## Background
Shops, hotels and care homes want a machine that fetches, carries and hands over everyday things in rooms built for people. They need a dual-arm wheeled service robot with a head that looks around and two five-finger hands. It works indoors on dry floors, with people beside it.

## Goals
- Carry 3.5 kg in each hand.
- Place objects at heights from 500 to 1,700 mm, up to 300 mm beyond the robot's front edge.
- Let an elbow move aside while its hand holds still.
- Drive at 1.5 m/s and cross 5 degree ramps.
- Stop within 1 m from full speed on a level floor, with both loads held out, without tipping.
- Run 5 hours at a mean 280 W from a 48 V battery.

## Constraints
- 200 robots a year. Production cost at most 45,000 euros each.
- At most 750 mm wide with the arms hanging, and 800 mm long.
- At most 150 kg.
- Hands are exchangeable at an ISO 9409-1-31.5-4-M5 flange: 20 mm recess, 5 mm pin.
- No arm, body or load may drop when power fails.
- Where the body moves past a fixed part, keep the 25 mm finger gap of ISO 13854.
- Obstacle sensing must find the 200 mm lying test piece of ISO 3691-4.
- Emergency stops within reach at front and rear.
- Nothing loose on the arms that can catch on clothes or shelves.

---

## What shelves and doors ask

The worst arm load is 3.5 kg held straight out. With 287 mm from shoulder to elbow, 314 mm to the wrist and 143 mm to the grip, reach is 744 mm. The front bumper stands 312 mm ahead of the shoulders, so an object 300 mm beyond it lies 612 mm out.

| Question | Chosen | Alternative and why it loses |
|---|---|---|
| Height range | Shoulders travel 873 to 1,373 mm | Shoulders fixed at 1,100 mm need √(612² + 600²) = 857 mm of arm. Hanging fingertips would always end near 130 mm, below the deck; here they hang at 512 mm with the lift up |
| Lift drive | Ball screw, 10 mm lead | A belt on a 38 mm pulley needs 440 N × 19 mm = 8.4 N m, so a gearbox as well |
| Drive wheels | Sprung, amid four castors | Fixed wheels hang 11.6 mm clear at the foot of a 5° ramp |
| Arm cables | Through hollow joints | Outside loops catch |
| Large skirts | Vacuum formed | An injection tool 600 mm wide would serve only 400 halves a year |

## Raising the torso

The lift carries about 45 kg with both payloads, or 440 N. That is 440 × 0.010 / 2π = 0.7 N m at the screw. The 1.27 N m motor gives about 700 N through its 1:1 belt. A 2 N m brake sits on the screw itself, so a broken belt drops nothing.

Both arms held out put about 200 N m on the guides. The blocks stand 95 mm apart in height, so each of the four takes 200 / 0.095 / 2 = 1.05 kN, against a 17.8 kN rating. The mast is a 160 × 60 mm aluminium extrusion of 9 kg. The same section in steel would add 17 kg, most of the mass reserve.

The carriage reaches the torso by two side plates, which run in open channels either side of the lit front panel.

## Stopping without tipping

Two 160 mm wheels hang on rockers that pivot 120 mm ahead of the axle. Each spring gives 125 N, and with the drive unit's weight its wheel presses with 125 × 181/120 + 44 = 230 N. The rockers swing 11.9 mm either way, just enough for the ramp.

Forward braking unloads the wheels. At friction 0.7 each keeps 230 × 120 / (120 + 0.7 × 80) = 157 N and brakes with 110 N. Locked wheels therefore slide at 220 / 134 = 1.6 m/s². Overturning is estimated at 2.7 m/s². The normal ramp is 1.5 m/s², a stop in 0.75 m.

Braking in reverse presses the wheels down, and they could then tip the robot. It backs at 0.3 m/s at most.

A 5° climb needs 134 × 9.81 × sin 5° = 115 N, or 4.6 N m a wheel, against 17 N m rated.

## Fourteen joints, three cartridges

Six axes place a hand; a seventh frees the elbow. Every arm joint is a hollow cartridge with strain wave gear, frameless motor, brake, two encoders and drive. Three sizes serve all fourteen, so 800, 800 and 1,200 sets a year share their parts. This is the main answer to the cost limit.

| Joints | Load held, N m | Gear rated | Motor × 100 × 0.7 | Brake × 100 |
|---|---|---|---|---|
| A1, A2 shoulder | 53 | 67 | 88 | 100 |
| A3 twist, A4 elbow | 25 | 31 | 34 | 40 |
| A5 twist, A6, A7 wrist | 6 | 7.8 | 18 | 15 |

The shoulder load is 3.5 × 9.81 × 0.744 = 26 N m, plus an estimated 9.3 kg of arm at 0.30 m, 27 N m. The crossed roller bearings' moment ratings are to be confirmed with the supplier.

Of the links, the shoulder yoke carries the largest torque, through its ear. At the joint's 140 N m peak, each 27 × 16.5 mm rail sees about 70,000 / (0.24 × 27 × 16.5²) = 40 MPa in shear, against about 95 MPa where A356-T6 yields. The 53 N m held gives 15 MPa; fatigue at the corners of the cable groove is still to be worked out.

## Two wrist axes that want one place

A6 and A7 cross, but A7's 81.5 mm cartridge already fills the wrist drum. A6 sits 109 mm back in the forearm and works the drum by a double crank and two rods. One rod pulls while the other pushes, so the trunnions are spared their force.

At 28 N m peak and 50° from square, each rod takes 28,000 / (44 × cos 50°) = 990 N. Its 5 × 4 mm section sees 50 MPa and buckles at about 2.4 kN. The price is rod play, and less pitch when the yaw is bent.

## Hands that carry more than they pinch

Each finger has a 100 N self-locking screw actuator on a 5 mm lever. With the tip about 75 mm out, that gives 100 × 5 / 75 = 7 N. The hand therefore can't pinch 3.5 kg. For that its finger and thumb drives must be stronger; their size is to be worked out, as a heavier hand loads the wrist. Hooked over the first finger links, the load asks 34 × 32 / 5 / 4 = 54 N of each actuator, which holds.

## How 200 a year shapes the pieces

| Pieces | Material | Process | What it asks |
|---|---|---|---|
| Chassis, top plate, deck | S235 | Laser, bend | Flat blanks; chassis and top plate tapped in jigs |
| Mast, panel carrier | 6063-T6 | Extrusion | Constant section; rail seats milled |
| Torso plates | 6061-T6 | Laser | Threads through the plates or into their edges |
| Arm links | A356 | Investment casting | Walls of about 3 mm; only seats, pads and holes machined |
| Cartridge housings, hubs | 6061-T6, C45 | Turning | Round parts with close pilots |
| Rotor shafts, wrist crank | 7075-T6 | Turning, milling | Press fits |
| Wrist rods | Phosphor bronze | Laser, reaming | Flat, with bearing eyes |
| Torso and head shells | ABS | Moulding, aluminium tools | Draft along the pull |
| Skirts | ABS | Vacuum forming | 3° draft |
| Joint caps, hand frames, palms | PA12 | Powder printing | No tool; reamed shaft seats |

Wheels, castors, gear sets, motors, rails, screw, scanners, camera, computers and battery are bought.

## Cables and stopping

Motor power, 24 V and Ethernet climb an energy chain to the torso. Two supply leads and a bus pair run from drive to drive through each arm. At the wrist they loop round a trunnion. Each hand's lead runs through the flange's 20 mm bore to a keyed plug in the cuff. Slack coiled there lets the hand come off by about 60 mm, which brings the plug out.

Two scanners under the top plate look out 166 mm above the floor. Either stop button ramps all axes down, then opens the contactors after 1.2 s; the ramp from full speed takes 1.0 s.

## Building and servicing

Cartridges are built and tested alone. Chassis, column and torso follow, then the covers and head. Each arm grows outward from its shoulder, with its cable threaded joint by joint. Battery, skirts and deck go on last. To reach the battery, the deck slides off forwards round the column and the front skirt comes off; then the battery lifts out.

## Check against the brief

| Target | Verdict |
|---|---|
| 3.5 kg a hand | Joint torques: met for a load centred 143 mm from the wrist, tightest at the elbow with 25 of 31 N m. Joint bearings: to be confirmed. Pinch grip: missed; hook the load below a hanging hand or use both hands |
| 300 mm beyond the front, 500 to 1,700 mm | Met: 332 mm at the bottom, 356 mm at the top |
| Free elbow | Met, seven axes, but not near full stretch, where the arm is straight |
| 1.5 m/s | Met: at 1,100° a second, 1,100 / 360 × π × 0.16 = 1.54 m/s |
| 5° ramp | To be tested: 11.9 mm of wheel travel for 11.6 |
| Stop in 1 m, no tipping | To be tested; 0.75 m plus reaction. Down a 5° ramp only 1.64 − 0.86 = 0.78 m/s² is left and it would grow to 1.4 m, so the controller holds the robot to 0.9 m/s there: 0.9² / (2 × 0.78) = 0.52 m |
| 5 h | To be tested: 46.8 V × 40 Ah = 1,870 Wh gives 6.7 h when new and 0.8 × 1,870 / 280 = 5.3 h when aged to 80%. A 30 Ah pack would give 5.0 h when new, with no reserve for ageing. With only 12 mm free above it, the pack gains by its cells: 104 of size 21700 and 5 Ah stand in nine rows of 12 and 11, 269 × 177 mm, in the 280 × 205 mm case |
| 750 × 800 mm | Met: about 668 mm over the thumbs with the lift up, 724 mm over the bumpers |
| 150 kg | Estimated at 127 kg; to be weighed |
| Tool flange | Met at recess, pin, screws and outside. The cuff is 72 mm across, where the standard has 40, so the flange's front 5 mm are turned down to 40 mm |
| Nothing drops | Arms and lift: met by brakes, with 40 N m for 25 at the elbow, the tightest, and 2 N m for 0.7 at the lift's screw. Fingers and thumbs: met by self-locking screws and worms. The unbraked head may nod. This stays open: its tilt servo needs a brake, which the model lacks |
| 25 mm gap | Torso to column: not shown. It is drawn at 125.5 − 100 = 25.5 mm, and the 0.5 mm must cover shell, cap and guides. Their tolerances are to be added up, and the cap's front set back to suit, with the panel carrier's end trimmed behind it. Head to column: met by an interlock. Looking up and aside, the lowered head would clear the column's cap by only 2 mm, so in the lift's lowest 100 mm the controller keeps it facing ahead and not tipped back, which leaves 125.5 − 70 = 55.5 mm. Missed in the channels, where a plate passes a cover edge at 7 mm. Bands that travel with the plates must close the channels to fingers; they must roll up above and below, and room for the rolls is still to be found. The model below doesn't have these bands, the stop on the chest, the stronger finger and thumb drives, the head's tilt brake or the guards over the wrist leads yet, and all five hold up its release |
| Low obstacles | Scan height met, 166 mm; detection to be tested |
| Stops front and rear | Rear: met, on the column at 1.18 m. Front: missed, as the deck's button is only 0.36 m above the floor, under the 0.6 m of ISO 13850. A stop must go on the chest, with its leads in the energy chain. Its place clear of the hands, and its leads' room beside the chain's three cables, are still to be worked out; reaching it past held-out loads is to be tested |
| Nothing loose | Hands: met, each hand's lead runs inside, through the flange's 20 mm bore; from a socket on the cuff's side it would stand out 48 mm. Wrists: not shown, as three leads cross the open 7 mm gap between drum and fork in a loose half turn. A guard that lets the wrist swing must cover them, and isn't drawn yet. The recess stays free for a tool's spigot, but a powered tool needs a hollow one |
| People beside it | Not shown: a scanner's trip stops all axes, but the force of an arm that touches someone, as in a handover, must be worked out and measured before release |
| 45,000 euros | Not costed; parts and assembly must be priced before release. Shared cartridges, formed skirts and printed small covers serve it |

design.py (build123d, millimetres) builds the pieces and their assembly, and ends with product, the parts list, where each made piece names the folder of its shop programs. Part 1 of 6:

FILE: design.py
"""Dual-arm wheeled service robot: a differential base, a lift column, a torso with a pan-tilt head, two seven-axis arms and two five-finger hands."""

import math
from bisect import bisect
from dataclasses import dataclass, replace
from functools import cache, partial
from itertools import accumulate, pairwise

from build123d import *


# ------------------------------------------------------------------ materials and finishes

ALUMINIUM, HARD_ALUMINIUM, CAST, EXTRUDED, SHEET = "aluminium 6061-T6", "aluminium 7075-T6", "aluminium A356", "aluminium 6063-T6", "aluminium 5052-H32"
STEEL, HUB_STEEL, STAINLESS, BRONZE, NYLON = "mild steel S235", "steel C45", "stainless steel 304", "phosphor bronze", "PA12"
SILVER, GREY, SLATE, BLACK, GLOVE = "#c3c7d4 paint", "#8d94a6 paint", "#43454f paint", "#1a1b20 paint", "#3b4258 paint"
PEARL, GUNMETAL, ANODISED = "#a3adc2 paint", "#6f7489 paint", "black anodised"
CORE_FINISHES = "red plastic", "black plastic", "green plastic"  # the supply, its return and the twisted pair of the bus

# ------------------------------------------------------------------ screws and fits

CAP, BUTTON, SUNK, GRUB, TAPPING = "ISO4762", "ISO7380", "ISO10642", "ISO4026", "TAPPING"
PITCH = {2.5: 0.45, 3: 0.5, 4: 0.7, 5: 0.8, 6: 1, 8: 1.25, 10: 1.5}
CLEARANCE = {2.2: 2.6, 2.5: 2.9, 2.9: 3.4, 3: 3.4, 4: 4.5, 5: 5.5, 6: 6.6, 8: 9, 10: 11}
CAP_HEAD = {2.2: 4.2, 2.5: 4.5, 2.9: 5.5, 3: 5.5, 4: 7, 5: 8.5, 6: 10, 8: 13, 10: 16}
KEY = {2.5: 2, 3: 2.5, 4: 3, 5: 4, 6: 5, 8: 6, 10: 8}
SMALL_KEY = {2.5: 1.5, 3: 2, 4: 2.5, 5: 3, 6: 4, 8: 5}
LEAD_IN = 0.4  # chamfer on every seat, spigot and shaft end
SLIP = 0.04  # play of a pilot, and the gap of a bonded seat, on the diameter
RUN = 0.03  # play of a pin in a reamed eye, on the diameter
PRESS = 0.02  # interference on the diameter
BOND = 0.2  # gap for the adhesive round a pin in sintered nylon, on the diameter
SQUEEZE = 0.2  # of a rubber grommet in its hole, on the diameter
DRAFT = 0.0125  # slope of moulded faces along the pull
CAST_STOCK = 0.8  # left on the faces of a casting that are machined
CUT = Mode.SUBTRACT
X, Y, Z = Vector(1, 0, 0), Vector(0, 1, 0), Vector(0, 0, 1)


def up(z):
    return Pos(0, 0, z)


def facing(way, *points):
    """Frames at the points, with z along the way."""
    return tuple(Plane(Vector(p), z_dir=way).location for p in points)


def circle(d, count, start=0):
    return [(d / 2 * math.cos(a), d / 2 * math.sin(a)) for a in (math.radians(start + 360 * k / count) for k in range(count))]


def corners(a, b, at=(0, 0)):
    return [(at[0] + i * a / 2, at[1] + k * b / 2) for i in (-1, 1) for k in (-1, 1)]


def level(spots, z, way=Z):
    return facing(way, *((x, y, z) for x, y in spots))


def radial(r, z, angles):
    return tuple(Rot(0, 0, a) * Pos(r, 0, z) * Rot(0, 90, 0) for a in angles)


@dataclass(frozen=True)
class Screws:
    """One pattern of screws. Each seat lies under a head, with z out of the work; room is the depth of the counterbore."""
    kind: str
    d: float
    length: float
    seats: tuple
    room: float = 0

    def at(self, *places):
        return replace(self, seats=tuple(place * seat for place in places for seat in self.seats))

    def seen_from(self, place):
        return self.at(place.inverse())

    def threads(self, grip):
        """The tapped holes of a bought unit that lies grip under the heads."""
        return [{"male": False, "d": self.d, "pitch": PITCH[self.d], "from": (s * Pos(0, 0, -grip)).position, "to": (s * Pos(0, 0, -self.length - 2 * PITCH[self.d])).position} for s in self.seats]


# ------------------------------------------------------------------ sizes of the joint cartridges

BOLTS = 6  # screws in each bolt circle
HUB_PROUD = 1  # the hub stands out of the housing
PIN_ANGLES = (90, 210, 330)  # three dowels between the hub's screws pin link, hub and flexspline together
CENTRING = 0.01  # play of the pilots that centre the gear, on the diameter
CUP_RELIEF = 0.4  # under the flexspline's diaphragm
SHIM_T = 0.2  # under the output bearing's inner ring; it is picked so that this ring stands 0.01 to 0.03 over the hub's face
TUBE_PLAY, TUBE_BUSH_L = 0.05, 6  # the cable tube is ground so much under its size, and runs in a bush under its encoder ring
BUSH_GRIP = 0.08  # interference of that bush in the rotor shaft; its bore is as much over size until it is pressed in
PILOT = 2  # depth of the pilots between the housings
BEARING_LIP = 1
WAVE_WASHER, WAVE_FREE = 1, 2.1  # its fitted and free height; it keeps the rotor on the front bearing against the wave generator's thrust
SHAFT_FLAT = 0.5  # depth of the two flats that turn the brake's hub
SHIELD_T = 5
AIR_GAP = 0.6
SLEEVE_WALL = 0.65  # of a sleeve grommet
ENCODER_T = 1.5
DRIVE_FOOT, BOARD_T, DRIVE_PARTS = 2.7, 1.6, 2.4


@dataclass(eq=False)
class Cartridge:
    """A hollow joint drive. Its output face lies on z = 0, and gear, motor, brake and drive follow along +z."""
    size: int
    od: float  # gear end, which the link holds
    motor_od: float
    roller: tuple  # crossed roller bearing: bore, outside, width
    seal: tuple  # bore, outside, width
    spline: tuple  # circular spline: outside, width, bolt circle
    cup: tuple  # flexspline: pitch diameter, length to the teeth, boss, its thickness, its bore
    hub_circle: float
    hub_screw: tuple  # thread, length
    hub_pin: tuple  # diameter, length, how far it stands out
    tie_screw: tuple
    clamp_t: float
    stator: tuple  # outside, stack, length over the windings, bore
    magnet_bore: float
    ball: tuple  # rotor bearing: number, bore, outside, width
    washer: tuple  # wave spring behind it: thickness, waves
    tube: tuple  # outside, wall
    brake: tuple  # outside, length, bolt circle
    drive_d: float
    lead: tuple  # the motor's lead, its hole
    mount_screw: int
    torques: tuple  # gear rated, joint peak, motor, brake
    speed: float
    grams: tuple  # gear set, motor, roller bearing, brake, shim
    series: str = ""  # of the gear set, if not the standard one

    def __post_init__(self):
        self.roller_z = HUB_PROUD + self.seal[2] + 0.5
        self.clamp_z = self.roller_z + self.roller[2]
        self.cup_z = self.clamp_z + self.clamp_t
        self.spline_z = self.cup_z + self.cup[1]
        self.wall_z = self.spline_z + self.spline[1]
        self.step_z = self.wall_z + PILOT  # the shoulder that stops it in the link
        self.room_z = self.wall_z + BEARING_LIP + self.ball[3]
        self.stack_z = self.room_z + 0.7 + (self.stator[2] - self.stator[1]) / 2
        self.shield_z = self.room_z + self.stator[2] + 1.3
        self.brake_z = self.shield_z + SHIELD_T
        self.rear_z = self.brake_z - BEARING_LIP - WAVE_WASHER - self.ball[3]
        self.encoder_z = self.brake_z + self.brake[1] + 0.4
        self.board_z = self.brake_z + self.brake[1] + DRIVE_FOOT
        self.length = self.board_z + BOARD_T + DRIVE_PARTS
        self.mount_z = self.cup_z + self.cup[1] / 2
        self.end_d = self.ball[1] - 0.5  # both ends of the rotor shaft
        self.shield_d = self.stator[0] + 1
        self.socket_r = self.drive_d / 2 - 6
        self.lead_r = (self.stator[0] - self.lead[1]) / 2 - 0.95
        self.lead_hole = level([(self.lead_r, 0)], self.brake_z)
        self.cup_screws = Screws(CAP, *self.hub_screw, level(circle(self.hub_circle, BOLTS), self.cup_z + self.cup[3]))
        self.tie_screws = Screws(CAP, *self.tie_screw, level(circle(self.spline[2], BOLTS, 30), self.room_z - self.tie_screw[1] - 0.5, -Z), 8)
        self.pin_spots = [circle(self.hub_circle, 1, angle)[0] for angle in PIN_ANGLES]
        self.tail_z = self.encoder_z + ENCODER_T
        self.shield_screws = Screws(SUNK, 2.5, 6, radial(self.motor_od / 2 - 0.2, self.shield_z + SHIELD_T / 2, (30, 150, 270)))
        self.drive_screws = Screws(BUTTON, 2.5, self.brake[1] + 8, level(circle(self.brake[2], 3, 90), self.board_z + BOARD_T))

    def output_screws(self, length, grip, room=0):
        return Screws(CAP, self.hub_screw[0], length, level(circle(self.hub_circle, BOLTS), -grip, -Z), room)

    def plug_screws(self, held):
        """Shut the tapped holes that the link leaves open, and keep the grease in."""
        return Screws(GRUB, self.mount_screw, 5, radial(self.od / 2 - 0.3, self.mount_z, [angle for angle in range(0, 360, 60) if angle not in held]))

    def mount_screws(self, r, length, angles):
        return Screws(SUNK, self.mount_screw, length, radial(r - 0.3, self.mount_z, angles))


SIZE_14 = Cartridge(14, od=58, motor_od=56, roller=(20, 36, 8), seal=(24, 30, 2.5), spline=(50, 6, 44), cup=(35.6, 18.5, 23, 3, 10), hub_circle=15, hub_screw=(3, 10), hub_pin=(2.5, 20, 3.3), tie_screw=(3, 40), clamp_t=2,
                    stator=(50, 8, 16, 35), magnet_bore=26, ball=(6801, 12, 21, 5), washer=(0.3, 3), tube=(8, 1), brake=(38, 8, 33), drive_d=44, lead=(2.2, 3.5), mount_screw=3, torques=(7.8, 28, 0.25, 0.15), speed=180, grams=(90, 87, 40, 50, 0.15))
SIZE_17 = Cartridge(17, od=68, motor_od=56, roller=(25, 41, 8), seal=(30, 36, 2.5), spline=(60, 6.5, 54), cup=(43.2, 21.5, 27, 3.5, 12), hub_circle=19, hub_screw=(4, 10), hub_pin=(3, 22, 5), tie_screw=(3, 40), clamp_t=2,
                    stator=(50, 16, 24, 35), magnet_bore=26, ball=(6802, 15, 24, 5), washer=(0.4, 3), tube=(10, 1), brake=(40, 12, 35), drive_d=50, lead=(2.2, 3.5), mount_screw=4, torques=(31, 54, 0.48, 0.4), speed=150, grams=(150, 150, 50, 85, 0.26), series="high-torque ")
SIZE_25 = Cartridge(25, od=94, motor_od=76, roller=(40, 65, 10), seal=(47, 56, 4), spline=(85, 10, 75), cup=(63.5, 22, 40, 5, 20), hub_circle=30, hub_screw=(5, 16), hub_pin=(5, 28, 5.5), tie_screw=(4, 50), clamp_t=3,
                    stator=(70, 18, 28, 51), magnet_bore=40, ball=(6804, 20, 32, 7), washer=(0.45, 4), tube=(16, 1.5), brake=(58, 12, 51), drive_d=68, lead=(3.5, 5), mount_screw=5, torques=(67, 140, 1.25, 1), speed=120, grams=(420, 340, 160, 180, 0.63))

# ------------------------------------------------------------------ sizes of the arm; each link has z along it and y to the back

SHOULDER_Z, SHOULDER_X = 1373, 252
UPPER_ARM, FOREARM, ELBOW_OFFSET = 287, 314, 10
RAISED, ELBOW_BENT, WRIST_BENT = 131, 76, 53
CAST_WALL = 3
RIB_W = 10  # ribs that carry a cartridge
WEB_T = 6  # under the screws of a hub
FLOOR_T = 10  # where a tube stands on a hub and its floor takes the arm's bending
LID_T = 2.5

A1_X = 163  # output face of A1
YOKE_REACH = SHOULDER_X - A1_X
YOKE_R, YOKE_NECK, YOKE_FACE = 41, 15, 32
A2_Y, YOKE_BACK = 48, 68  # output face of A2 and the back of its ear
YOKE_LID = ((0, 44), (0, YOKE_REACH + 8), 48)  # centres and width of the cable lid

BALL_R, BALL_REAR_R, BALL_FRONT_R, BALL_FRONT = 52, 50.5, 49, -58
BALL_CAP_H = 26
ARM_R, ARM_SEAM = 42, 146
A3_Z = 156
DRUM_R, DRUM_REAR_R, DRUM_FRONT_R, DRUM_FRONT = 47, 45.5, 43, -50
DRUM_CAP_H = 21.5
A4_Y, EAR_BACK = 39, 58
EAR_LID = ((-3, 226), (-ELBOW_OFFSET, UPPER_ARM + 7), 38)
FORE_R, FORE_SEAM, FORE_ROOT = 37.5, 112, 135
A5_Z = 126
A6_Z, A6_Y = 205, 35
CRANK_R, CRANK_HUB, CRANK_T = 22, 22, 5
WRIST_RANGE = (-40, 60)
CRANK_LEAD = sum(WRIST_RANGE) / 2  # the cranks stand square to the two rods in the middle of the range
DRUM_PINS = circle(2 * CRANK_R, 2, -CRANK_LEAD)  # (x, z)
ROD_Y, ROD_T, ROD_W, ROD_EYE, ROD_PIN, ROD_PIN_L = 35.5, 4, 5, 15, 10, 10
ROD_EYES = [(0, 0), (FOREARM - A6_Z, 0)]
FORK_Y, THROAT_R, TRUNNION_L = 40, 62, 4.5
THROAT_Z = FOREARM - THROAT_R - CAST_WALL
WRIST_R, WRIST_PAD, WRIST_END = 33, 35, -34.4
A7_X = 37
CHEEK_X, CHEEK_T, CHEEK_SCREW_Z, YOKE_SIDE_T = -35, 8, 58, 7
CHEEK_BEARING = (50.8, 63.5, 6.35)  # 2 inch thin section
CHEEK_FLOAT = 0.5  # the crossed roller alone locates the yoke along A7
CUFF_R, CUFF_Z, CUFF_END, FLANGE_Z = 36, 50, 83, 92
ISO_CIRCLE, ISO_RECESS, ISO_PIN, ISO_BOSS = 31.5, 20, 5, 40  # ISO 9409-1-31.5-4-M5
HAND_LEAD_AT, HAND_SLACK_Z = (-6, 1.6), 71  # where the hand's lead enters its frame, and the height of its slack in the cuff
CORE_D, CORE_HOLE, CORE_SLEEVE = 1.6, 3.1, 4  # the arm's three leads, each with a hole and a grommet of its own in the wrist drum
DRUM_PORTS = [(WRIST_END + 3.1, z) for z in (-4, 0, 4)]  # (x, z)
FORK_PORT, FORK_PORT_D = level([(0, 9 - FORK_Y)], FOREARM - THROAT_R + 0.2), 8
SPLIT_GAP, SPLIT_PAD = 0.4, 7  # the halves of the forearm meet only at four milled pads
CHEEK_PORT_D, THROAT_PORT_D = 6, 22
HAND_CORE_D, CHEEK_SLACK = 1.1, 10  # the leads from A7 to the hand board, and how far they loop past its axis under the cheek cover

# z, x from, x to, y from, y to, fullness (back, front), widest line
UPPER_ARM_ROWS = [(ARM_SEAM + 1, -42, 42, -42, 42, (2, 2), 0), (165, -42, 43, -42, 45, (2.1, 2), 0), (205, -42, 43, -42, EAR_BACK, (3.4, 2), 0), (240, -45, 40, -42, EAR_BACK, (4.5, 2.1), 0),
                  (280, -53, 35, -42, EAR_BACK, (5, 2.2), 0), (UPPER_ARM + 44, -54, 34, -42, EAR_BACK, (5, 2.2), 0)]
FOREARM_ROWS = [(FORE_ROOT - 3, -37, 37, -37, 37, 2, 0), (148, -39, 39, -41, 40, 2.2, 0), (185, -43, 43, -53, 53, (4.2, 3.2), 0), (222, -43, 43, -54, 54, (4.2, 3.4), 0), (250, -38, 38, -51, 51, (4, 3.6), 0),
                (280, -33, 33, -49, 49, 4, 0), (308, -29, 29, -48, 48, 4.5, 0), (FOREARM + 25, -28, 28, -47.5, 47.5, 4.5, 0)]
FOREARM_END = (25, "z", 0.6, 2)  # the ears fall away toward their tips, so that the cuff swings over them

A1_PLACE = Plane((0, 0, 0), X, -Z).location  # each cartridge in the frame of a link
A2_PLACE = Plane((0, A2_Y, 0), X, -Y).location
A3_PLACE = Plane((0, 0, A3_Z), X, -Z).location
A4_PLACE = Plane((-ELBOW_OFFSET, A4_Y, 0), X, -Y).location
A5_PLACE = Plane((0, 0, A5_Z), X, -Z).location
A6_PLACE = Plane((0, A6_Y, A6_Z), Z, -Y).location
A7_PLACE = Plane((A7_X, 0, 0), Y, -X).location

# the screws of the arm
SOCKET_R = 52
ACROSS, BELOW = (60, 120, 240, 300), (0, 180, 240, 300)  # which four of a cartridge's six holes its link takes
A1_MOUNT = SIZE_25.mount_screws(SOCKET_R, 12, ACROSS).at(A1_PLACE)
A2_MOUNT = SIZE_25.mount_screws(BALL_R - 0.4, 12, BELOW).at(A2_PLACE)
A3_MOUNT = SIZE_17.mount_screws(ARM_R, 14, BELOW).at(A3_PLACE)
A4_MOUNT = SIZE_17.mount_screws(DRUM_R - 0.3, 18, BELOW).at(A4_PLACE)
A5_MOUNT = SIZE_14.mount_screws(FORE_R, 14, BELOW).at(A5_PLACE)
POST_R, POST_Y = 33.5, 19  # the two posts that hold A6
A6_MOUNT = SIZE_14.mount_screws(POST_R, 10, ACROSS).at(A6_PLACE)
A7_MOUNT = SIZE_14.mount_screws(WRIST_R, 10, ACROSS).at(A7_PLACE)
A1_OUTPUT = SIZE_25.output_screws(12, WEB_T).at(A1_PLACE)
A2_OUTPUT = SIZE_25.output_screws(12, WEB_T).at(Pos(0, 0, YOKE_REACH) * A2_PLACE)
A3_OUTPUT = SIZE_17.output_screws(16, FLOOR_T).at(A3_PLACE)
A4_OUTPUT = SIZE_17.output_screws(12, WEB_T).at(Pos(0, 0, UPPER_ARM) * A4_PLACE)
A5_OUTPUT = SIZE_14.output_screws(14, FORE_ROOT - A5_Z).at(A5_PLACE)
A6_OUTPUT = SIZE_14.output_screws(12, WEB_T, 4)
A7_OUTPUT = SIZE_14.output_screws(8, 3.5, 5).at(A7_PLACE)
BALL_CAP_SCREWS = Screws(CAP, 2.5, 8, facing(-Y, *((x, BALL_FRONT - 3, z) for x, z in circle(89, 3, 30))), 25)
DRUM_CAP_SCREWS = Screws(CAP, 2.5, 8, facing(-Y, *((x, DRUM_FRONT - 3, z) for x, z in circle(76, 3, 30))), 25)
YOKE_LID_SCREWS = Screws(SUNK, 2.5, 8, facing(Y, (0, YOKE_BACK - 0.1, YOKE_REACH + 26), *((x, YOKE_BACK - 0.1, 50) for x in (-17, 17))))
EAR_LID_SCREWS = Screws(SUNK, 2.5, 8, facing(Y, (-ELBOW_OFFSET, EAR_BACK - 0.3, UPPER_ARM + 20.5), (-2, EAR_BACK - 0.3, 212.5)))
FOREARM_BOSSES = [(x, z) for z, half in ((160, 30.5), (241, 30.5)) for x in (-half, half)]
FOREARM_DOWELS = [(-34, 172), (35, 229)]
FOREARM_SCREWS = Screws(CAP, 3, 14, facing(Y, *((x, 8, z) for x, z in FOREARM_BOSSES)), 45)
CHEEK_SCREWS = Screws(CAP, 4, 16, facing(-X, *((CHEEK_X - CHEEK_T, y, CHEEK_SCREW_Z) for y in (-9, 9))), 12)
CHEEK_DOWELS = [(CHEEK_X, y, CHEEK_SCREW_Z + 6) for y in (-5, 5)]
CHEEK_COVER_SCREWS = Screws(CAP, 2.5, 8, facing(-X, *((CHEEK_X - CHEEK_T - 3, y, 44) for y in (-14.5, 14.5))), 12)
FLANGE_SCREWS = Screws(CAP, 3, 10, level(circle(60, 4, 45), CUFF_END + 4))

# ------------------------------------------------------------------ sizes of the left hand, from the wrist's centre; the palm faces -y

ADAPTER_D, ADAPTER_T, PALM_Z, PALM_END = 48, 3, 107, 168
ADAPTER_SCREWS = Screws(BUTTON, 5, 10, level(circle(ISO_CIRCLE, 4, 45), FLANGE_Z + ADAPTER_T))
FLANGE_PIN = level([(ISO_CIRCLE / 2, 0)], FLANGE_Z + ADAPTER_T)
STUB_SCREWS = Screws(TAPPING, 2.9, 9.5, radial(ADAPTER_D / 2, PALM_Z - 4, (45, 135, 225, 315)))
PALM_SCREWS = Screws(TAPPING, 2.2, 9.5, facing(-Y, (12, -3, 117), (0, -3, 160), (17, -3, 160)), 25)
HAND_BOARD_D, HAND_BOARD_Z, HAND_BOARD_HOLES = 46, 55, [(0, -19), (0, 19)]
HAND_SOCKETS = {"inlet": (-16, 0), "hand": (16, 0)}
HAND_BOARD_SCREWS = Screws(CAP, 2.5, 6, level(HAND_BOARD_HOLES, HAND_BOARD_Z + BOARD_T))
PALM_ROWS = [(PALM_Z + 0.5, -23, 23, -21, 20, 2.3, 0), (116, -30, 29, -22, 19, 3, 0), (130, -36, 35, -21, 17, 4, 0), (150, -36, 36, -18, 16, 4.5, 0), (PALM_END, -35, 35, -13, 15, 5, 0)]
FINGER_PITCH, FINGER_W, KNUCKLE_Z, PHALANX = 17, 15, 178, 32
FINGERS = {"index": (-1.5, "Fingertip"), "middle": (-0.5, "Long fingertip"), "ring": (0.5, "Fingertip"), "little": (1.5, "Short fingertip")}
TIP_LENGTHS = {"Short fingertip": 32, "Fingertip": 44, "Long fingertip": 50}
CURLED = 12
FINGER_PIN, KNUCKLE_PIN, KNUCKLE_PIN_L = 2, 2.5, 68
DRIVE_PIN, LINK_ANCHOR, LINK_PIN = (5, -5), (-4.5, -4), (4.5, -4)  # (y, z) from the joints of a straight finger
LINK_L = math.dist(LINK_ANCHOR, (LINK_PIN[0], PHALANX + LINK_PIN[1]))
LINK_X, LINK_T = 0.6, 1.5
KNUCKLE_SHAFTS = [(KNUCKLE_PIN, 0, KNUCKLE_Z), (FINGER_PIN, LINK_ANCHOR[0], KNUCKLE_Z + LINK_ANCHOR[1])]  # diameter, y, z
ACTUATOR_W, ACTUATOR_Y, ACTUATOR_Z, ACTUATOR_L, STROKE = 10, 6, 128, 38, 10
THUMB_AT, THUMB_REACH, THUMB_SPREAD = (-16, -11.5, 143), 23, 52
FOLD_PITCH, FOLD_W, FOLD_DEPTH = 4.5, 1.6, 0.7  # the folds of the glove round the root of the thumb
THUMB_SERVO_L, THUMB_SQUARE = 18, 4
THUMB_SLACK = 7  # the leads of the flexion servo loop so far past their hole, and pay out as the thumb swings
ACTUATOR_SCREWS = Screws(BUTTON, 2.5, 6, facing(Y, *((0, ACTUATOR_W / 2 + 2.5, z) for z in (5, 16))), 8)
SHAFT_GRIP = 0.03  # of the knuckle shafts in the reamed nylon frame; they are driven out to change a finger
PALM_POCKET = (-4, 27), (-11, 1), (124, 154)
PALM_BOARD, PALM_BOARD_HOLES, PALM_BOARD_PLACE = (30, 29), [(0, -11), (0, 11)], Plane((11.5, -11, 139), X, Y).location
PALM_SOCKETS = [(x, y) for x in (-9.5, 9.5) for y in (-9, 0, 9)]  # four fingers and the thumb's two servos, round the inlet
PALM_BOARD_SCREWS = Screws(TAPPING, 2.2, 6.5, level(PALM_BOARD_HOLES, BOARD_T))

# ------------------------------------------------------------------ sizes of the base, from the floor under its middle

BASE_Y = 50
BASE_W, BASE_L, BASE_CORNER = 600, 700, 60
SKIRT_Z, SKIRT_KNEE, SKIRT_WALL, SKIRT_DRAFT, SKIRT_CHAMFER = 35, 222, 3.1, 3, 23  # drawn from 6 mm sheet
SKIRT_SEAM, SKIRT_HALVES = 1, {-1: "Front", 1: "Rear"}
BUMPER_H, BUMPER_T, BUMPER_MITRE = 40, 12, 22.5
BUMPERS = {"Side": (288, 0), "End": (478, BUMPER_MITRE), "Corner": (83, BUMPER_MITRE)}  # length, mitre of the first end
CHASSIS_Z, CHASSIS_T = 128, 6
POST_D, POST_L, TOP_PLATE_T = 25, 110, 4
FLOOR_Z = CHASSIS_Z + CHASSIS_T
TOP_Z = FLOOR_Z + POST_L + TOP_PLATE_T
DECK_Z, DECK_T, DECK_W, DECK_L, DECK_LIP, DECK_CORNER = 318, 3, 540, 640, 20, 32
LIP_R = 10
WHEEL_D, WHEEL_W, TRACK, AXLE_D = 160, 45, 480, 20
ROCKER_X, ROCKER_T, ROCKER_SWING = 190, 20, 5.7  # the wheel goes 12 up and down, enough for the foot of a 5 degree ramp
PIVOT, ROCKER_STOP, SPRING_Y, SPRING_L = (-120, WHEEL_D / 2), (-70, WHEEL_D / 2), 61, 68  # (y, z)
PIVOT_D, PIVOT_SUNK, STOP_PIN_D, BRACKET_T = 12, 9.5, 10, 26
STOP_HOLE = STOP_PIN_D + round(2 * math.dist(PIVOT, ROCKER_STOP) * math.sin(math.radians(ROCKER_SWING)))
# Each spring gives 125 N, and its wheel 230 N: the castors keep nearly two thirds of the weight, and locked wheels slide before a castor lifts
SPRING_D, SPRING_WIRE, SPRING_COILS, SPRING_FREE, SPIGOT_H = 30, 2.8, 11, 112, 6
MOTOR_PILOT, MOTOR_CIRCLE = 50, 70  # 60 mm servo face
CASTORS, CASTOR_D, CASTOR_TRAIL = corners(390, 532), 100, 25
FOOT_POSTS, FRONT_POSTS = corners(280, 144, (0, 186)), [(-235, -160), (235, -160), (-40, -297), (40, -297)]
DECK_POSTS, DECK_BUTTONS = corners(380, 300), [(-215, -265), (-215, -210)]  # stop, brake release
STOP_PANEL_HOLE = 22.3  # IEC 60947-5-1
SCANNER_AT, SCANNER_DROP, SCANNER_BODY, SCANNER_H = (237, -287), 30, 34, 62  # the scanners hang head down under the top plate, at opposite corners
SCANNER_PLACES = [Rot(0, 0, turn) * Plane((*SCANNER_AT, TOP_Z - TOP_PLATE_T - SCANNER_DROP), X + Y, -Z).location for turn in (0, 180)]
SCAN_Z = TOP_Z - TOP_PLATE_T - SCANNER_DROP - (SCANNER_BODY + SCANNER_H) / 2  # below the 200 of ISO 3691-4's lying test piece
SCAN_SLOT_H, SCAN_SLOT_ENDS, SCAN_SLOT_D = 20, (-120, -70), 63  # its ends on the front and the side run out with the disc cutter
CASTOR_HOLES = corners(60, 80)
CASTOR_SCREWS = Screws(CAP, 8, 20, level(CASTOR_HOLES, -3, -Z))
CHASSIS_POST_SCREWS = Screws(CAP, 8, 20, level(FOOT_POSTS + FRONT_POSTS, CHASSIS_Z, -Z))
TOP_POST_SCREWS = Screws(BUTTON, 8, 16, level(FRONT_POSTS, TOP_Z))
SKIRT_SCREWS = {end: Screws(BUTTON, 4, 8, level([(-240, 40 * end), (240, 40 * end), (0, 296 * end)], TOP_Z + SKIRT_WALL)) for end in SKIRT_HALVES}
DECK_SCREWS = Screws(BUTTON, 6, 12, level(DECK_POSTS, DECK_Z + DECK_T))
DECK_POST_SCREWS = Screws(BUTTON, 6, 12, level(DECK_POSTS, TOP_Z - TOP_PLATE_T, -Z))
SCANNER_HOLES = circle(44, 2)
SCANNER_SCREWS = Screws(SUNK, 4, 40, level(SCANNER_HOLES, -TOP_PLATE_T - SCANNER_DROP, -Z))
BRACKET_SCREWS = Screws(CAP, 8, 20, level([(0, PIVOT[0]), (0, ROCKER_STOP[0])], FLOOR_Z))
GEARMOTOR_SCREWS = Screws(CAP, 5, 30, level(circle(MOTOR_CIRCLE, 4, 45), ROCKER_T))
AXLE_L = TRACK / 2 + WHEEL_W / 2 - ROCKER_X - 8
AXLE_SCREW = Screws(CAP, 6, 16, level([(0, 0)], AXLE_L + 2))
DOCK_Z, DOCK_PORT = 100, (100, 300)
DOCK_PLACE = Pos(0, BASE_L / 2, SKIRT_Z) * Rot(SKIRT_DRAFT, 0, 0) * Plane((0, 0, DOCK_Z - SKIRT_Z), X, Y).location
DOCK_SCREWS = Screws(BUTTON, 4, 8, level([(-50, 0), (50, 0)], -SKIRT_WALL, -Z))

# bought units on the chassis: what is bought, size, place, grams, finish
BASE_UNITS = {
    "Battery": ("lithium battery pack 48 V 40 Ah, 1870 Wh, of 104 cells 21700 with 5 Ah, with protection board and thermistor, 60 A", (280, 205, 102), Pos(0, -175, FLOOR_Z) * Rot(0, 0, 180), 11500, "#24508f plastic"),
    "Platform controller": ("mobile robot controller with inertial sensor and router, 24 V 30 W", (170, 100, 45), Pos(0, 0, FLOOR_Z), 900, ANODISED),
    "Wheel drive": ("two-channel servo drive 48 V 2 x 30 A with brake outputs, standstill output and braking chopper", (130, 70, 40), Pos(0, 265, FLOOR_Z), 550, ANODISED),
    "Lift drive": ("servo drive 48 V 30 A with two brake outputs, second encoder input and limit inputs", (70, 100, 35), Pos(-55, 140, FLOOR_Z), 350, ANODISED),
    "Converter": ("DC converter 48 V to 24 V 15 A with remote input and electronically fused outputs", (70, 100, 35), Pos(55, 140, FLOOR_Z), 450, "aluminium"),
    "Safety relay": ("configurable two-channel safety relay 24 V with scanner, standstill, reset and release inputs, and instant and delayed outputs", (76, 90, 45), Pos(-153, 0, FLOOR_Z), 300, "#e6c01e plastic"),
    "Contactor pair": ("twin DC contactor 48 V 80 A, coils 24 V with suppressors and precharge", (60, 90, 48), Pos(150, 0, FLOOR_Z), 500, "black plastic"),
    "Main fuse": ("fuse holder with 60 A 58 V fuse", (40, 44, 25), Pos(225, 125, FLOOR_Z), 60, "black plastic"),
    "Branch fuses": ("fuse block with five 58 V blade fuses: 30, 25, 20, 20 and 10 A", (80, 40, 30), Pos(210, 172, FLOOR_Z), 120, "black plastic"),
    "Braking resistor": ("braking resistor 5 ohm 200 W in an aluminium case", (60, 56, 20), Pos(-225, 125, FLOOR_Z), 200, "aluminium"),
}
UNIT_FLANGE, UNIT_FLANGE_T, LEDGE_W, TERMINAL_Z = 14, 3, 16, 30
MOTOR_PORTS, PORT_D = [(60, 70), (-60, 70)], 16

# ------------------------------------------------------------------ sizes of the column, from the ball screw's axis on the foot plate

FOOT_T, FOOT_W, FOOT_BACK = 20, 340, 150
COLUMN_Y, COLUMN_Z = 174, TOP_Z + FOOT_T  # the torso passes the column with the 25 of ISO 13854 for a finger
LIFT = 500
MAST_W, MAST_Y, MAST_D, MAST_L, MAST_WALL, MAST_WEB = 160, 70, 60, 842, 6, 14
HEAD_PLATE_T = 12
RAIL_X, RAIL_Z, RAIL_L, RAIL_PITCH, RAIL_H, GUIDE_H = 55, 140, 700, 60, 17.5, 30  # size 20 profile rail
RAIL_BED_W, RAIL_BED_H = 30, 2
RAIL_SEATS = [(-RAIL_X - 10.5, 10.5 - RAIL_X), (RAIL_X - 10.5, RAIL_X + 10)]  # milled in one set-up; the left rail lies against its shoulder, and the right is set to it
CARRIAGE_Z, CARRIAGE_H, CARRIAGE_T, FRAME_X = 662, 160, 12, 94
CARRIAGE_Y = MAST_Y - GUIDE_H - CARRIAGE_T
BLOCK_ZS, NUT_Z, NUT_BRACKET_H = (697, 792), 700, 40
SCREW_D, SCREW_LEAD, NUT_D, JOURNAL_D, SUPPORT_H, SUPPORT_PILOT = 20, 10, 36, 15, 15, 40
TOP_BEARING = (6002, JOURNAL_D, 32, 9)
BELT_PITCH, PULLEY_TEETH, BELT_SPAN, BELT_ANGLE, BELT_Z, BELT_W = 5, 24, 140, 145, -38, 15
MOTOR_AT, MOTOR_Z = circle(2 * BELT_SPAN, 1, BELT_ANGLE)[0], -9
MOTOR_SLIDE, NUT_BAR_T = (-5, 3), 6  # the motor slides along y to tighten the belt
BUFFER_AT, TOP_BUFFER_AT, BUFFER_H = (0, 36), (22, 36), 20
SCREW_BRAKE_D, SCREW_BRAKE_Z, SCREW_BRAKE_HUB = 54, MAST_L - 26, 24
THREAD_END = SCREW_BRAKE_Z - 1
HARNESS_AT, HARNESS_HOLE, FOOT_PORTS = (134, 100), 30, [(0, MAST_Y + MAST_D / 2), (-100, 20)]
CHAIN_W, CHAIN_H, CHAIN_R, CHAIN_END_L, CHAIN_LUG_T = 24, 20, 60, 30, 3  # energy chain, 16 x 14 inside, and its end brackets
CHAIN_X, CHAIN_Y, CHAIN_Z = (MAST_W + CHAIN_W) / 2, 103, 350  # its fixed end
CHAIN_FRONT, CHAIN_TOP = CHAIN_Y - 2 * CHAIN_R, CHAIN_Z + LIFT / 2  # its moving end
CHAIN_ENDS = [Plane((CHAIN_X - s * CHAIN_W / 2, y, z), s * Y, s * X).location for s, y, z in ((1, CHAIN_Y, CHAIN_Z), (-1, CHAIN_FRONT, CHAIN_TOP))]
CHAIN_SCREWS = Screws(BUTTON, 4, 8, level([(-15, CHAIN_END_L / 2), (15, CHAIN_END_L / 2)], CHAIN_LUG_T))
HANGER_X, HANGER_W, HANGER_L, HANGER_T = CHAIN_X + CHAIN_W / 2, 42, 112, 3
HANGER_SCREWS = Screws(BUTTON, 4, 12, facing(X, *((HANGER_X + HANGER_T, CHAIN_FRONT + y, CHAIN_TOP + HANGER_L - 12) for y in (-12, 12))))
COLUMN_W, COLUMN_FRONT, COVER_T, COVER_R, COVER_L, CAP_H = 334, -45, 2, 3, 843, 33
COVER_LINE = [(111, COLUMN_FRONT + 1), (127, COLUMN_FRONT + 1), (COLUMN_W / 2 - 1, -26), (COLUMN_W / 2 - 1, MAST_Y + MAST_D + 1), (0.5, MAST_Y + MAST_D + 1)]
COVER_STOP_X, COVER_STOP_Y = COLUMN_W / 2 - COVER_T - 1, -18  # a dowel in the foot plate and ribs in the cap back each cover's front corner
COVER_PIN_D, COVER_PIN_L = 5, 28
COVER_PINS = [(side * (COVER_STOP_X - COVER_PIN_D / 2), COVER_STOP_Y) for side in (-1, 1)]
CAP_RIBS, CAP_RIB_PITCH, CAP_RIB_T, CAP_RIB_DROP = 3, 20, 1.5, 10
PANEL_W, PANEL_T, CARRIER_W, CARRIER_BACK = 136, 3, 160, -31
TAPE_W, TAPE_T = 5, 1  # foam tape on the carrier's two ledges lets the acrylic grow when it is warm
CAP_FRONT, CAP_CHAMFER = COLUMN_FRONT - 3.5, (15, 21)  # depth and height of the chamfer that the lowered head swings past
STOP_AT, RESET_AT, SWITCH_AT = (-32, 100), (3, 100), (34, 100)
MAST_ENDS = [(x, y) for x in (-RAIL_X, RAIL_X) for y in (MAST_Y + 26, MAST_Y + MAST_D - 9)]
FOOT_SCREWS = Screws(CAP, 8, 30, level([(x, y + BASE_Y - COLUMN_Y) for x, y in FOOT_POSTS], -8.5), 9)
MAST_SCREWS = Screws(CAP, 8, 30, level([(x, y) for x in (-RAIL_X, RAIL_X) for y in (MAST_Y + 9, MAST_Y + MAST_D / 2, MAST_Y + MAST_D - 9)], 8.5 - FOOT_T, -Z), 9)
HEAD_PLATE_SCREWS = Screws(CAP, 8, 25, level(MAST_ENDS, MAST_L + HEAD_PLATE_T))
RAIL_SCREWS = Screws(CAP, 5, 20, facing(-Y, *((0, -9, 20 + RAIL_PITCH * k) for k in range(12))), 9)
BLOCK_GRIP = 7
BLOCK_SCREWS = Screws(CAP, 5, 12, facing(-Y, *((x, -GUIDE_H - BLOCK_GRIP, z) for x, z in corners(32, 36))), 6)
RAIL_PLACES = [Pos(x, MAST_Y, RAIL_Z) for x in (-RAIL_X, RAIL_X)]
BLOCK_PLACES = [Pos(x, MAST_Y, z) for x in (-RAIL_X, RAIL_X) for z in BLOCK_ZS]
NUT_SCREWS = Screws(CAP, 6, 20, level(circle(47, 4, 45), NUT_Z - 10, -Z))
NUT_BRACKET_SCREWS = Screws(CAP, 6, 25, facing(Y, *((x, CARRIAGE_Y + CARRIAGE_T, z) for x, z in corners(50, 14, (0, NUT_Z + 26)))))
SUPPORT_SCREWS = Screws(CAP, 5, 25, level(circle(50, 4, 45), SUPPORT_H))
SCREW_BRAKE_SCREWS = Screws(CAP, 4, 35, level(circle(44, 3, 270), SCREW_BRAKE_Z, -Z))
MOTOR_PITCH = MOTOR_CIRCLE / math.sqrt(2)
MOTOR_SCREWS = Screws(CAP, 5, 25, level(corners(MOTOR_PITCH, MOTOR_PITCH), 8))
LIMIT_SCREWS = Screws(CAP, 3, 10, facing(-Y, (-14, -4, 0), (14, -4, 0)))
LIMIT_PLACES = [Pos(0, MAST_Y, z) for z in (CARRIAGE_Z - LIFT + 12, CARRIAGE_Z + CARRIAGE_H - 12)]
LEAD_PORT_D = 9
LIMIT_PORTS = [place * Pos(28, 0, 0) * Rot(90, 0, 0) for place in LIMIT_PLACES]
BRAKE_PORT = facing(-Y, (-22, MAST_Y, SCREW_BRAKE_Z + 12))[0]
COVER_SCREWS = Screws(BUTTON, 4, 8, facing(Y, *((x, MAST_Y + MAST_D + COVER_T, z) for x, z in ((20, 100), (36, COVER_L / 2), (20, COVER_L - 100)))))
COVER_PLACES = [Pos(0, 0, 0), Pos(0, 0, COVER_L) * Rot(0, 180, 0)]
CARRIER_SCREWS = Screws(BUTTON, 4, 10, facing(-Y, *((x, CARRIER_BACK - 3, z) for x in (-20, 20) for z in (-FOOT_T / 2, MAST_L + HEAD_PLATE_T / 2))))
HARNESS_D, CLIP_SPACER = 14, 45
CLIP_PLACE = Plane((MAST_W / 2 + CLIP_SPACER, HARNESS_AT[1], CHAIN_Z + 45), Y, X).location
CLIP_SCREWS = Screws(CAP, 4, 55, level([(-15, 0)], 3))
STRIP_X, STRIP_Z = 35, 34
STRIP_PORTS = facing(Y, *((x, CARRIER_BACK, STRIP_Z - 12) for x in (-STRIP_X, STRIP_X)))
CAP_SCREWS = Screws(CAP, 4, 12, level([(-100, 40), (100, 40)], MAST_L + HEAD_PLATE_T + 4), 30)

# ------------------------------------------------------------------ sizes of the torso, from the middle of the shoulder line

SHELL_WALL, TAB_T, SEAM = 3, 2.2, 0.4
FULLNESS = (2.3, 3)  # at the side and in the middle: 2 is an ellipse
# half width, depth in front and behind, height in front and at the side
WAIST, LOW_CREASE, HIGH_CREASE, NECKLINE, COLLAR_TOP = (128, 100, 95, -98, -98), (167, 119, 100, -11, -63), (175, 120, 100, 7, 70), (143, 97, 84, 71, 101), (84, 58, 56, 147, 147)
BELLY_Z, BELLY_WALL = -436, 4
BACK_SEAM_Z, LOWER_TABS = -236, [(49, -260), (49, -405)]  # the back of the belly parts above the lift's brackets; (y, z) of the lower part's screws
WINDOW_W, WINDOW_Z, WINDOW_T = 212, -301, 2.2
FACET = Plane(Pos(0, -WAIST[1], -245) * Rot(90 + 17, 0, 0))  # the belly falls back by 17 degrees; y runs up it
# z, half width and y of the front face, half width and y at the back
NOSE_ROWS = [(-447, 50, -62, 104, -32), (-425, 52, -92, 113, -32), (-393, 49, -112, 99, -32), (-283, 44, -103, 56, -60)]
VENT_W, VENT_H, VENT_ZS = 80, 3.5, (-302, -311, -320)
SPEAKER_AT = (0, -82)
NOSE_SCREWS = Screws(TAPPING, 2.9, 13, facing(Y, *(FACET.from_local_coords((x, y, -2.9)) for x, y in ((-34, -100), (34, -100), (0, -170)))), 3)
BUTTON_THREAD = (19, 1, 16, 3)  # diameter, pitch, length, height of the nut
BUTTON_HOLE, BUTTON_PLACE = 19.5, Pos(0, -112.2, -41) * Rot(90 + 12, 0, 0)  # the hole is the next drill over the 19.2 of the data sheet
FRAME_T, WEB_Y, TORSO_WEB_T, NECK_PLATE_Z, NECK_PLATE_T = 10, 42, 8, 74, 8
TAIL_Y, TAIL_TOP = COLUMN_Y + CARRIAGE_Y + CARRIAGE_T, COLUMN_Z + CARRIAGE_Z + CARRIAGE_H - SHOULDER_Z
SIDE_PLATE_LINE = [(-25, -428), (TAIL_Y + 4, -428), (TAIL_Y + 4, TAIL_TOP - 5), (56, TAIL_TOP - 5), (56, -70), (66, -40), (66, 45), (48, NECK_PLATE_Z + NECK_PLATE_T), (-48, NECK_PLATE_Z + NECK_PLATE_T),
                   (-66, 45), (-66, -40), (-45, -90), (-45, -340)]
SIDE_X = FRAME_X + FRAME_T
TAIL_SCREWS = Screws(SUNK, 6, 25, facing(X, *((SIDE_X, TAIL_Y - CARRIAGE_T / 2, TAIL_TOP - z) for z in (24, 60, 95, 131))))
WEB_SCREWS = Screws(CAP, 4, 20, facing(X, *((SIDE_X, WEB_Y + TORSO_WEB_T / 2, z) for z in (-380, -290, -200, -110))))
NECK_PLATE_SCREWS = Screws(CAP, 4, 20, facing(X, *((SIDE_X, y, NECK_PLATE_Z + NECK_PLATE_T / 2) for y in (-14, 14))))
SOCKET_FLANGE, SOCKET_FLANGE_T, SOCKET_BORE, SOCKET_END = 128, 7, 88, 154
SOCKET_SCREWS = Screws(CAP, 5, 16, facing(X, *((SIDE_X + SOCKET_FLANGE_T, y, z) for y, z in circle(116, 6, 30))))
BELLY_TABS, CHEST_TABS = {-1: [(-26, -395), (-38, -320), (-38, -140)], 1: [(49, -218), (49, -140)]}, {-1: [(-44, -76), (-46, 62)], 1: [(48, -76), (46, 62)]}  # (y, z)
COLLAR_SCREWS = Screws(CAP, 4, 12, level([(-62, 12), (62, 12)], NECK_PLATE_Z + NECK_PLATE_T + 4), 70)
TORSO_UNITS = {
    "Application computer": ("fanless AI computer 24 V 60 W with EtherCAT master and audio output", (172, 130, 95), Plane((-26, WEB_Y, -208), Z, -Y).location, 1500, "#e4f2f4 paint"),
    "Bus gateway": ("EtherCAT to CAN FD gateway with three terminated channels, 24 V 5 W", (150, 46, 80), Plane((65, WEB_Y, -208), -Z, -Y).location, 350, "#31456e paint"),
}
FAN_W, FAN_T, FAN_PLACES = 60, 15, [Plane((x, WEB_Y + TORSO_WEB_T, -10), X, Y).location for x in (-38, 38)]
FAN_SCREWS = Screws(CAP, 4, 20, level([(-25, -25), (25, 25)], FAN_T))
COOLING_RIBS = [[(82, 22 + 12 * k), (42 - 14 * k, 22 + 12 * k), (2 - 14 * k, 12 * k - 18), (-82, 12 * k - 18)] for k in range(6)]  # on the computer, behind the window
POWER_BOARD, POWER_BOARD_HOLES, SPACER_L = (120, 80), corners(110, 70), 5
POWER_BOARD_PLACE = Plane((0, WEB_Y + TORSO_WEB_T + SPACER_L, -190), -X, Y).location
POWER_BOARD_SCREWS = Screws(CAP, 3, 12, level(POWER_BOARD_HOLES, BOARD_T))
POWER_SOCKETS = {"inlet": (-25, -30), "24 V": (25, -30), "left arm": (-42, 30), "right arm": (-27, 30), "neck": (-12, 30), "computer": (6, 30), "switch": (21, 30), "left fan": (34, 30), "right fan": (44, 30)}
NECK_PORTS, NECK_PORT_D = [(0, 0), (40, 2)], 12
WEB_PORT = (0, -80)  # (x, z) of the hole for cables

# ------------------------------------------------------------------ sizes of the head, from its tilt axis

TILT_Z = 204
SERVO_D, SERVO_L, SERVO_HUB, SERVO_HUB_L = 52, 50, 32, 5
SERVO_SCREWS = Screws(CAP, 3, 14, level(circle(42, 4, 45), -NECK_PLATE_T, -Z), 12)
SERVO_HUB_SCREWS = Screws(CAP, 3, 14, level(circle(23, 4, 45), SERVO_L + SERVO_HUB_L + 8))
NECK_D, NECK_LEFT, NECK_RIGHT, NECK_FOOT_D = 70, -32, 50, 96
NECK_CHEEK_X, NECK_CHEEK_T, NECK_CHEEK_D = 54, 8, 76
NECK_PIN_X, NECK_PIN_L = 29, 30  # the idle cheek's journal
PLUG_WAY = 5.5
PAN_PLACE = Pos(0, 0, NECK_PLATE_Z + NECK_PLATE_T - TILT_Z)
TILT_PLACE = Plane((NECK_LEFT + SERVO_L, 0, 0), Y, -X).location
TILT_SCREWS = Screws(CAP, 3, 25, level(circle(23, 4, 45), NECK_LEFT + SERVO_L + NECK_CHEEK_X + 3), 6).at(TILT_PLACE)
# z, half width, half width of the front, half depth and that of the side
CHIN, JAW, BROW, CROWN = (25, 80, 54, 44, 20), (64, 116, 72, 70, 30), (104, 116, 72, 70, 30), (120, 76, 68, 50, 30)
HEAD_R, HEAD_FLOOR = 8, 3
VISOR_Z, VISOR_H, VISOR_T, VISOR_SLOT = 68, 34, 2, (120, 23)
CAMERA, CAMERA_Y, CAMERA_Z = (124, 27, 29), VISOR_T + 0.8 - JAW[3], 85
VISOR_TRIM = (50, 9, 30)  # length, width, height of its outer leg
MOUNT_W, MOUNT_T, MOUNT_GAP, MOUNT_GAP_Z, MOUNT_PORT = 128, 2, 105, 50, 16  # the camera's bracket stands astride the neck
MOUNT_Y, MOUNT_Z = CAMERA_Y + CAMERA[1] + MOUNT_T / 2, CHIN[0] + HEAD_FLOOR + MOUNT_T / 2
MOUNT_LINE = [(26, MOUNT_Z), (-26, MOUNT_Z), (MOUNT_Y, 44), (MOUNT_Y, 99)]
HEAD_SCREWS = Screws(CAP, 4, 12, level(corners(2 * NECK_CHEEK_X + NECK_CHEEK_T, 36), MOUNT_Z + MOUNT_T / 2))
CROWN_SCREWS = Screws(TAPPING, 2.9, 9.5, level([(-94, 0), (94, 0), (0, 52)], BROW[0] - 3, -Z), 76)
CAMERA_SCREWS = Screws(BUTTON, 4, 8, facing(Y, *((x, MOUNT_Y + MOUNT_T / 2, CAMERA_Z) for x in (-47.5, 47.5))))

# ------------------------------------------------------------------ sizes of the buttons, from their data sheets

START_BARREL = 19  # barrel thread, major diameter
START_HEAD = 22  # head diameter
START_HEAD_H = 2  # head height
START_BUTTON = 14.5  # button diameter
START_RAISE = 0.3  # how far the button stands above the head
START_TRAVEL = 2.5  # button travel
START_THREAD_L = 16  # threaded length behind the panel's front
START_DEPTH = 30  # depth behind the panel's front, without the tabs
START_TABS = [[-4.75, 0], [0, 0], [4.75, 0], [0, -4.75], [0, 4.75]]  # tabs' places, x and y
START_TAB_L = 7  # tab length
START_NUT = 22  # nut across flats
START_PANEL = 2  # panel thickness for which the nut is drawn
START_RING = [16.9]  # diameter of the light ring, on lit sizes

POWER_BARREL = 19  # barrel thread, major diameter
POWER_HEAD = 22  # head diameter
POWER_HEAD_H = 2  # head height
POWER_BUTTON = 14.5  # button diameter
POWER_RAISE = 0.3  # how far the button stands above the head
POWER_TRAVEL = 2.5  # button travel
POWER_THREAD_L = 16  # threaded length behind the panel's front
POWER_DEPTH = 30  # depth behind the panel's front, without the tabs
POWER_TABS = [[-4.75, 0], [0, 0], [4.75, 0]]  # tabs' places, x and y
POWER_TAB_L = 7  # tab length
POWER_NUT = 22  # nut across flats
POWER_PANEL = 2  # panel thickness for which the nut is drawn
POWER_RING = []  # diameter of the light ring, on lit sizes

EMERGENCY_STOP_D = 22  # threaded body in the hole
EMERGENCY_STOP_COLLAR = 29.5  # collar diameter
EMERGENCY_STOP_COLLAR_H = 11  # collar height
EMERGENCY_STOP_HEAD = 40  # mushroom head diameter
EMERGENCY_STOP_HEAD_H = 19  # head height
EMERGENCY_STOP_RISE = 39  # head's top above the panel, without a key
EMERGENCY_STOP_TRAVEL = 5  # travel to the latch
EMERGENCY_STOP_KEY_D = 0  # lock barrel in the head, 0 for twist release
EMERGENCY_STOP_PANEL = 2  # panel thickness that it is drawn for
EMERGENCY_STOP_MAX_PANEL = 5  # thickest panel
EMERGENCY_STOP_NUT = 29  # fixing ring diameter
EMERGENCY_STOP_NUT_H = 6  # fixing ring height
EMERGENCY_STOP_DEEP = 47  # depth behind the panel's front, without solder tabs
EMERGENCY_STOP_BLOCK_W = 10  # width of one contact block
EMERGENCY_STOP_BLOCK_L = 38  # length of the contact blocks
EMERGENCY_STOP_BLOCKS = 2  # contact blocks side by side
EMERGENCY_STOP_SCREW = 5.5  # head of a terminal screw, turned from behind (0: solder tabs)
EMERGENCY_STOP_TERM_W = 0  # solder tab's width (0: screw terminals)
EMERGENCY_STOP_TERM_T = 0  # solder tab's thickness
EMERGENCY_STOP_TERM_L = 0  # solder tab's length

# ------------------------------------------------------------------ features, used inside BuildPart


def outline(points, plane=Plane.XY, radius=0):
    with BuildSketch(plane) as sketch:
        with BuildLine():
            Polyline(*points, close=True)
        make_face()
        if radius:
            fillet(sketch.vertices(), radius)
    return sketch.sketch


def turned(points, mode=Mode.ADD):
    """Revolves a profile of (diameter, z) about z. A third number chamfers that corner."""
    spots, profile = [Vector(p[0] / 2, p[1]) for p in points], []
    for k, (p, spot) in enumerate(zip(points, spots)):
        beside = spots[k - 1], spots[(k + 1) % len(spots)]
        profile += [spot + (other - spot).normalized() * p[2] for other in beside] if len(p) > 2 else [spot]
    revolve(outline(profile, Plane.XZ), Axis.Z, mode=mode)


def prism(points, low, high, plane=Plane.XY, radius=0, mode=Mode.ADD):
    extrude(outline(points, plane.offset(low), radius), high - low, dir=plane.z_dir, mode=mode)


def block(xs, ys, zs, radius=0, mode=Mode.ADD):
    prism([(xs[0], ys[0]), (xs[1], ys[0]), (xs[1], ys[1]), (xs[0], ys[1])], *sorted(zs), radius=radius, mode=mode)


def square(size, low, high, plane=Plane.XY, mode=Mode.ADD):
    prism(both([(size / 2, -size / 2), (size / 2, size / 2)]), low, high, plane, mode=mode)


def drafted_block(xs, zs, narrow, wide, mode=Mode.ADD):
    """A block along y that has these sizes at y = narrow and widens with the draft."""
    def section_at(y):
        grow = DRAFT * abs(y - narrow)
        x0, x1, z0, z1 = min(xs) - grow, max(xs) + grow, min(zs) - grow, max(zs) + grow
        return outline([(z0, x0), (z1, x0), (z1, x1), (z0, x1)], Plane.ZX.offset(y))

    loft([section_at(narrow), section_at(wide)], ruled=True, mode=mode)


def discs(d, low, high, spots=((0, 0),), plane=Plane.XY, bore=0, mode=Mode.ADD):
    with BuildSketch(plane.offset(low)) as sketch:
        with Locations(*spots):
            Circle(d / 2)
            if bore:
                Circle(bore / 2, mode=CUT)
    extrude(sketch.sketch, high - low, dir=plane.z_dir, mode=mode)


def lever(a, b, da, db, low, high, plane=Plane.XY, mode=Mode.ADD):
    """Two circles and the tangents between them."""
    a, b = Vector(a), Vector(b)
    along, turn = (b - a).normalized(), math.degrees(math.acos((da - db) / 2 / (b - a).length))
    left, right = along.rotate(Axis.Z, turn), along.rotate(Axis.Z, -turn)
    with BuildSketch(plane.offset(low)) as sketch:
        with BuildLine():
            ThreePointArc(a + left * da / 2, a - along * da / 2, a + right * da / 2)
            Line(a + right * da / 2, b + right * db / 2)
            ThreePointArc(b + right * db / 2, b + along * db / 2, b + left * db / 2)
            Line(b + left * db / 2, a + left * da / 2)
        make_face()
    extrude(sketch.sketch, high - low, dir=plane.z_dir, mode=mode)


def holes(seats, d, depth, above=0):
    with Locations(*(seat * Pos(0, 0, (above - depth) / 2) for seat in seats)):
        Cylinder(d / 2, depth + above, mode=CUT)


def seat_bore(place, d, depth, above=0):
    """A bore with a lead-in, down from the place."""
    holes([place], d, depth, above)
    with Locations(place):
        Cone(d / 2, d / 2 + 2 * LEAD_IN, 2 * LEAD_IN, mode=CUT)


def cones(seats, d, low, high, mode=Mode.ADD):
    """Moulded wells and posts, d across at low and widening with the draft."""
    with Locations(*(seat * up((low + high) / 2) for seat in seats)):
        Cone(d / 2, d / 2 + DRAFT * (high - low), high - low, mode=mode)


def screw_wells(screws, floor, within):
    """Moulded wells from a shell's outside down to the seats of its screws."""
    head = CAP_HEAD[screws.d] + 1
    with BuildPart() as wells:
        cones(screws.seats, head + 4, -floor, screws.room)
        add(within, mode=Mode.INTERSECT)
    add(wells.part)
    cones(screws.seats, head, 0, screws.room, CUT)
    cones(screws.seats, CLEARANCE[screws.d], -floor, 0, CUT)


def clearance_holes(*patterns):
    for p in patterns:
        holes(p.seats, CLEARANCE[p.d], p.length)
        if p.kind == SUNK:
            with Locations(*(seat * Pos(0, 0, 1) for seat in p.seats)):
                Cone(p.d / 2, 1.12 * p.d + 1, 0.62 * p.d + 1, align=(Align.CENTER, Align.CENTER, Align.MAX), mode=CUT)
        elif p.room:
            holes(p.seats, math.floor(CAP_HEAD[p.d] + 1), 0, p.room)


def tapped_holes(*patterns, through=0):
    """Threads two pitches past the screws' tips and drilled two more, or tapped right through; pilot holes for screws that cut their own thread."""
    for p in patterns:
        if p.kind == TAPPING:
            holes(p.seats, round(0.78 * p.d, 1), p.length + 1)
        elif through:
            holes(p.seats, p.d, p.length + through)
        else:
            holes(p.seats, p.d, p.length + 2 * PITCH[p.d])
            holes(p.seats, round(p.d - PITCH[p.d] + 0.01, 1), p.length + 4 * PITCH[p.d])


def both(points):
    """A symmetric outline from its half at +x."""
    return [*points, *((-x, y) for x, y in reversed(points))]


def mirrored(maker):
    with BuildPart() as other:
        add(maker())
        mirror(about=Plane.YZ, mode=Mode.REPLACE)
    return other.part


# ------------------------------------------------------------------ flowing skins


def skin_section(x, y0, y1, z0, z1, n, mid, side):
    """The outline across a link: y0 to y1 wide at height mid, z0 to z1 high. n: 2 an ellipse, 6 nearly square, for each half."""
    y, half, edges = (y0 + y1) / 2, (y1 - y0) / 2, []
    for high, power in zip((z1 - mid, z0 - mid), n):
        turns = [k * math.pi / 400 for k in range(401)]
        rise = [math.sin(t) ** (2 / power) if 0 < k < 400 else 0 for k, t in enumerate(turns)]
        fine = [(x, y + half * math.copysign(abs(math.cos(t)) ** (2 / power), math.cos(t)), mid + high * r) for t, r in zip(turns, rise)]
        run = [0, *accumulate(map(math.dist, fine, fine[1:]))]
        spots = [(bisect(run, s) - 1, s) for s in (run[-1] * k / 12 for k in range(1, 12))]
        points = [Vector(fine[0]), *(Vector(fine[i]) + (Vector(fine[i + 1]) - Vector(fine[i])) * ((s - run[i]) / (run[i + 1] - run[i])) for i, s in spots), Vector(fine[-1])]
        ways = [Z * math.copysign(run[-1] / 12, way * high) for way in (1, -1)]
        edges.append(Edge.make_spline(points, ways, parameters=list(range(13)), scale=False))
    return Wire([edges[side < 0], Edge.make_line((x, y0, mid), (x, y1, mid))] if side else edges)


def rounded_end(row, depth, how, fall=1.3, power=4):
    """Rows that close an end as a "dome", or as a barrel about "z", whose faces fall away by that much and to that power."""
    x, y0, y1, z0, z1, n, mid = row
    y, rows = (y0 + y1) / 2, []
    for f in (1, 0.99, 0.97, 0.93, 0.87, 0.8, 0.7, 0.6, 0.5, 0.4, 0.3, 0.2, 0.12):
        fz = f if how == "dome" else 1 - (1 - f) ** power * fall
        rows.append((x - depth * (1 - math.sqrt(1 - f * f)), y + (y0 - y) * f, y + (y1 - y) * f, mid + (z0 - mid) * fz, mid + (z1 - mid) * fz, n, mid))
    return rows
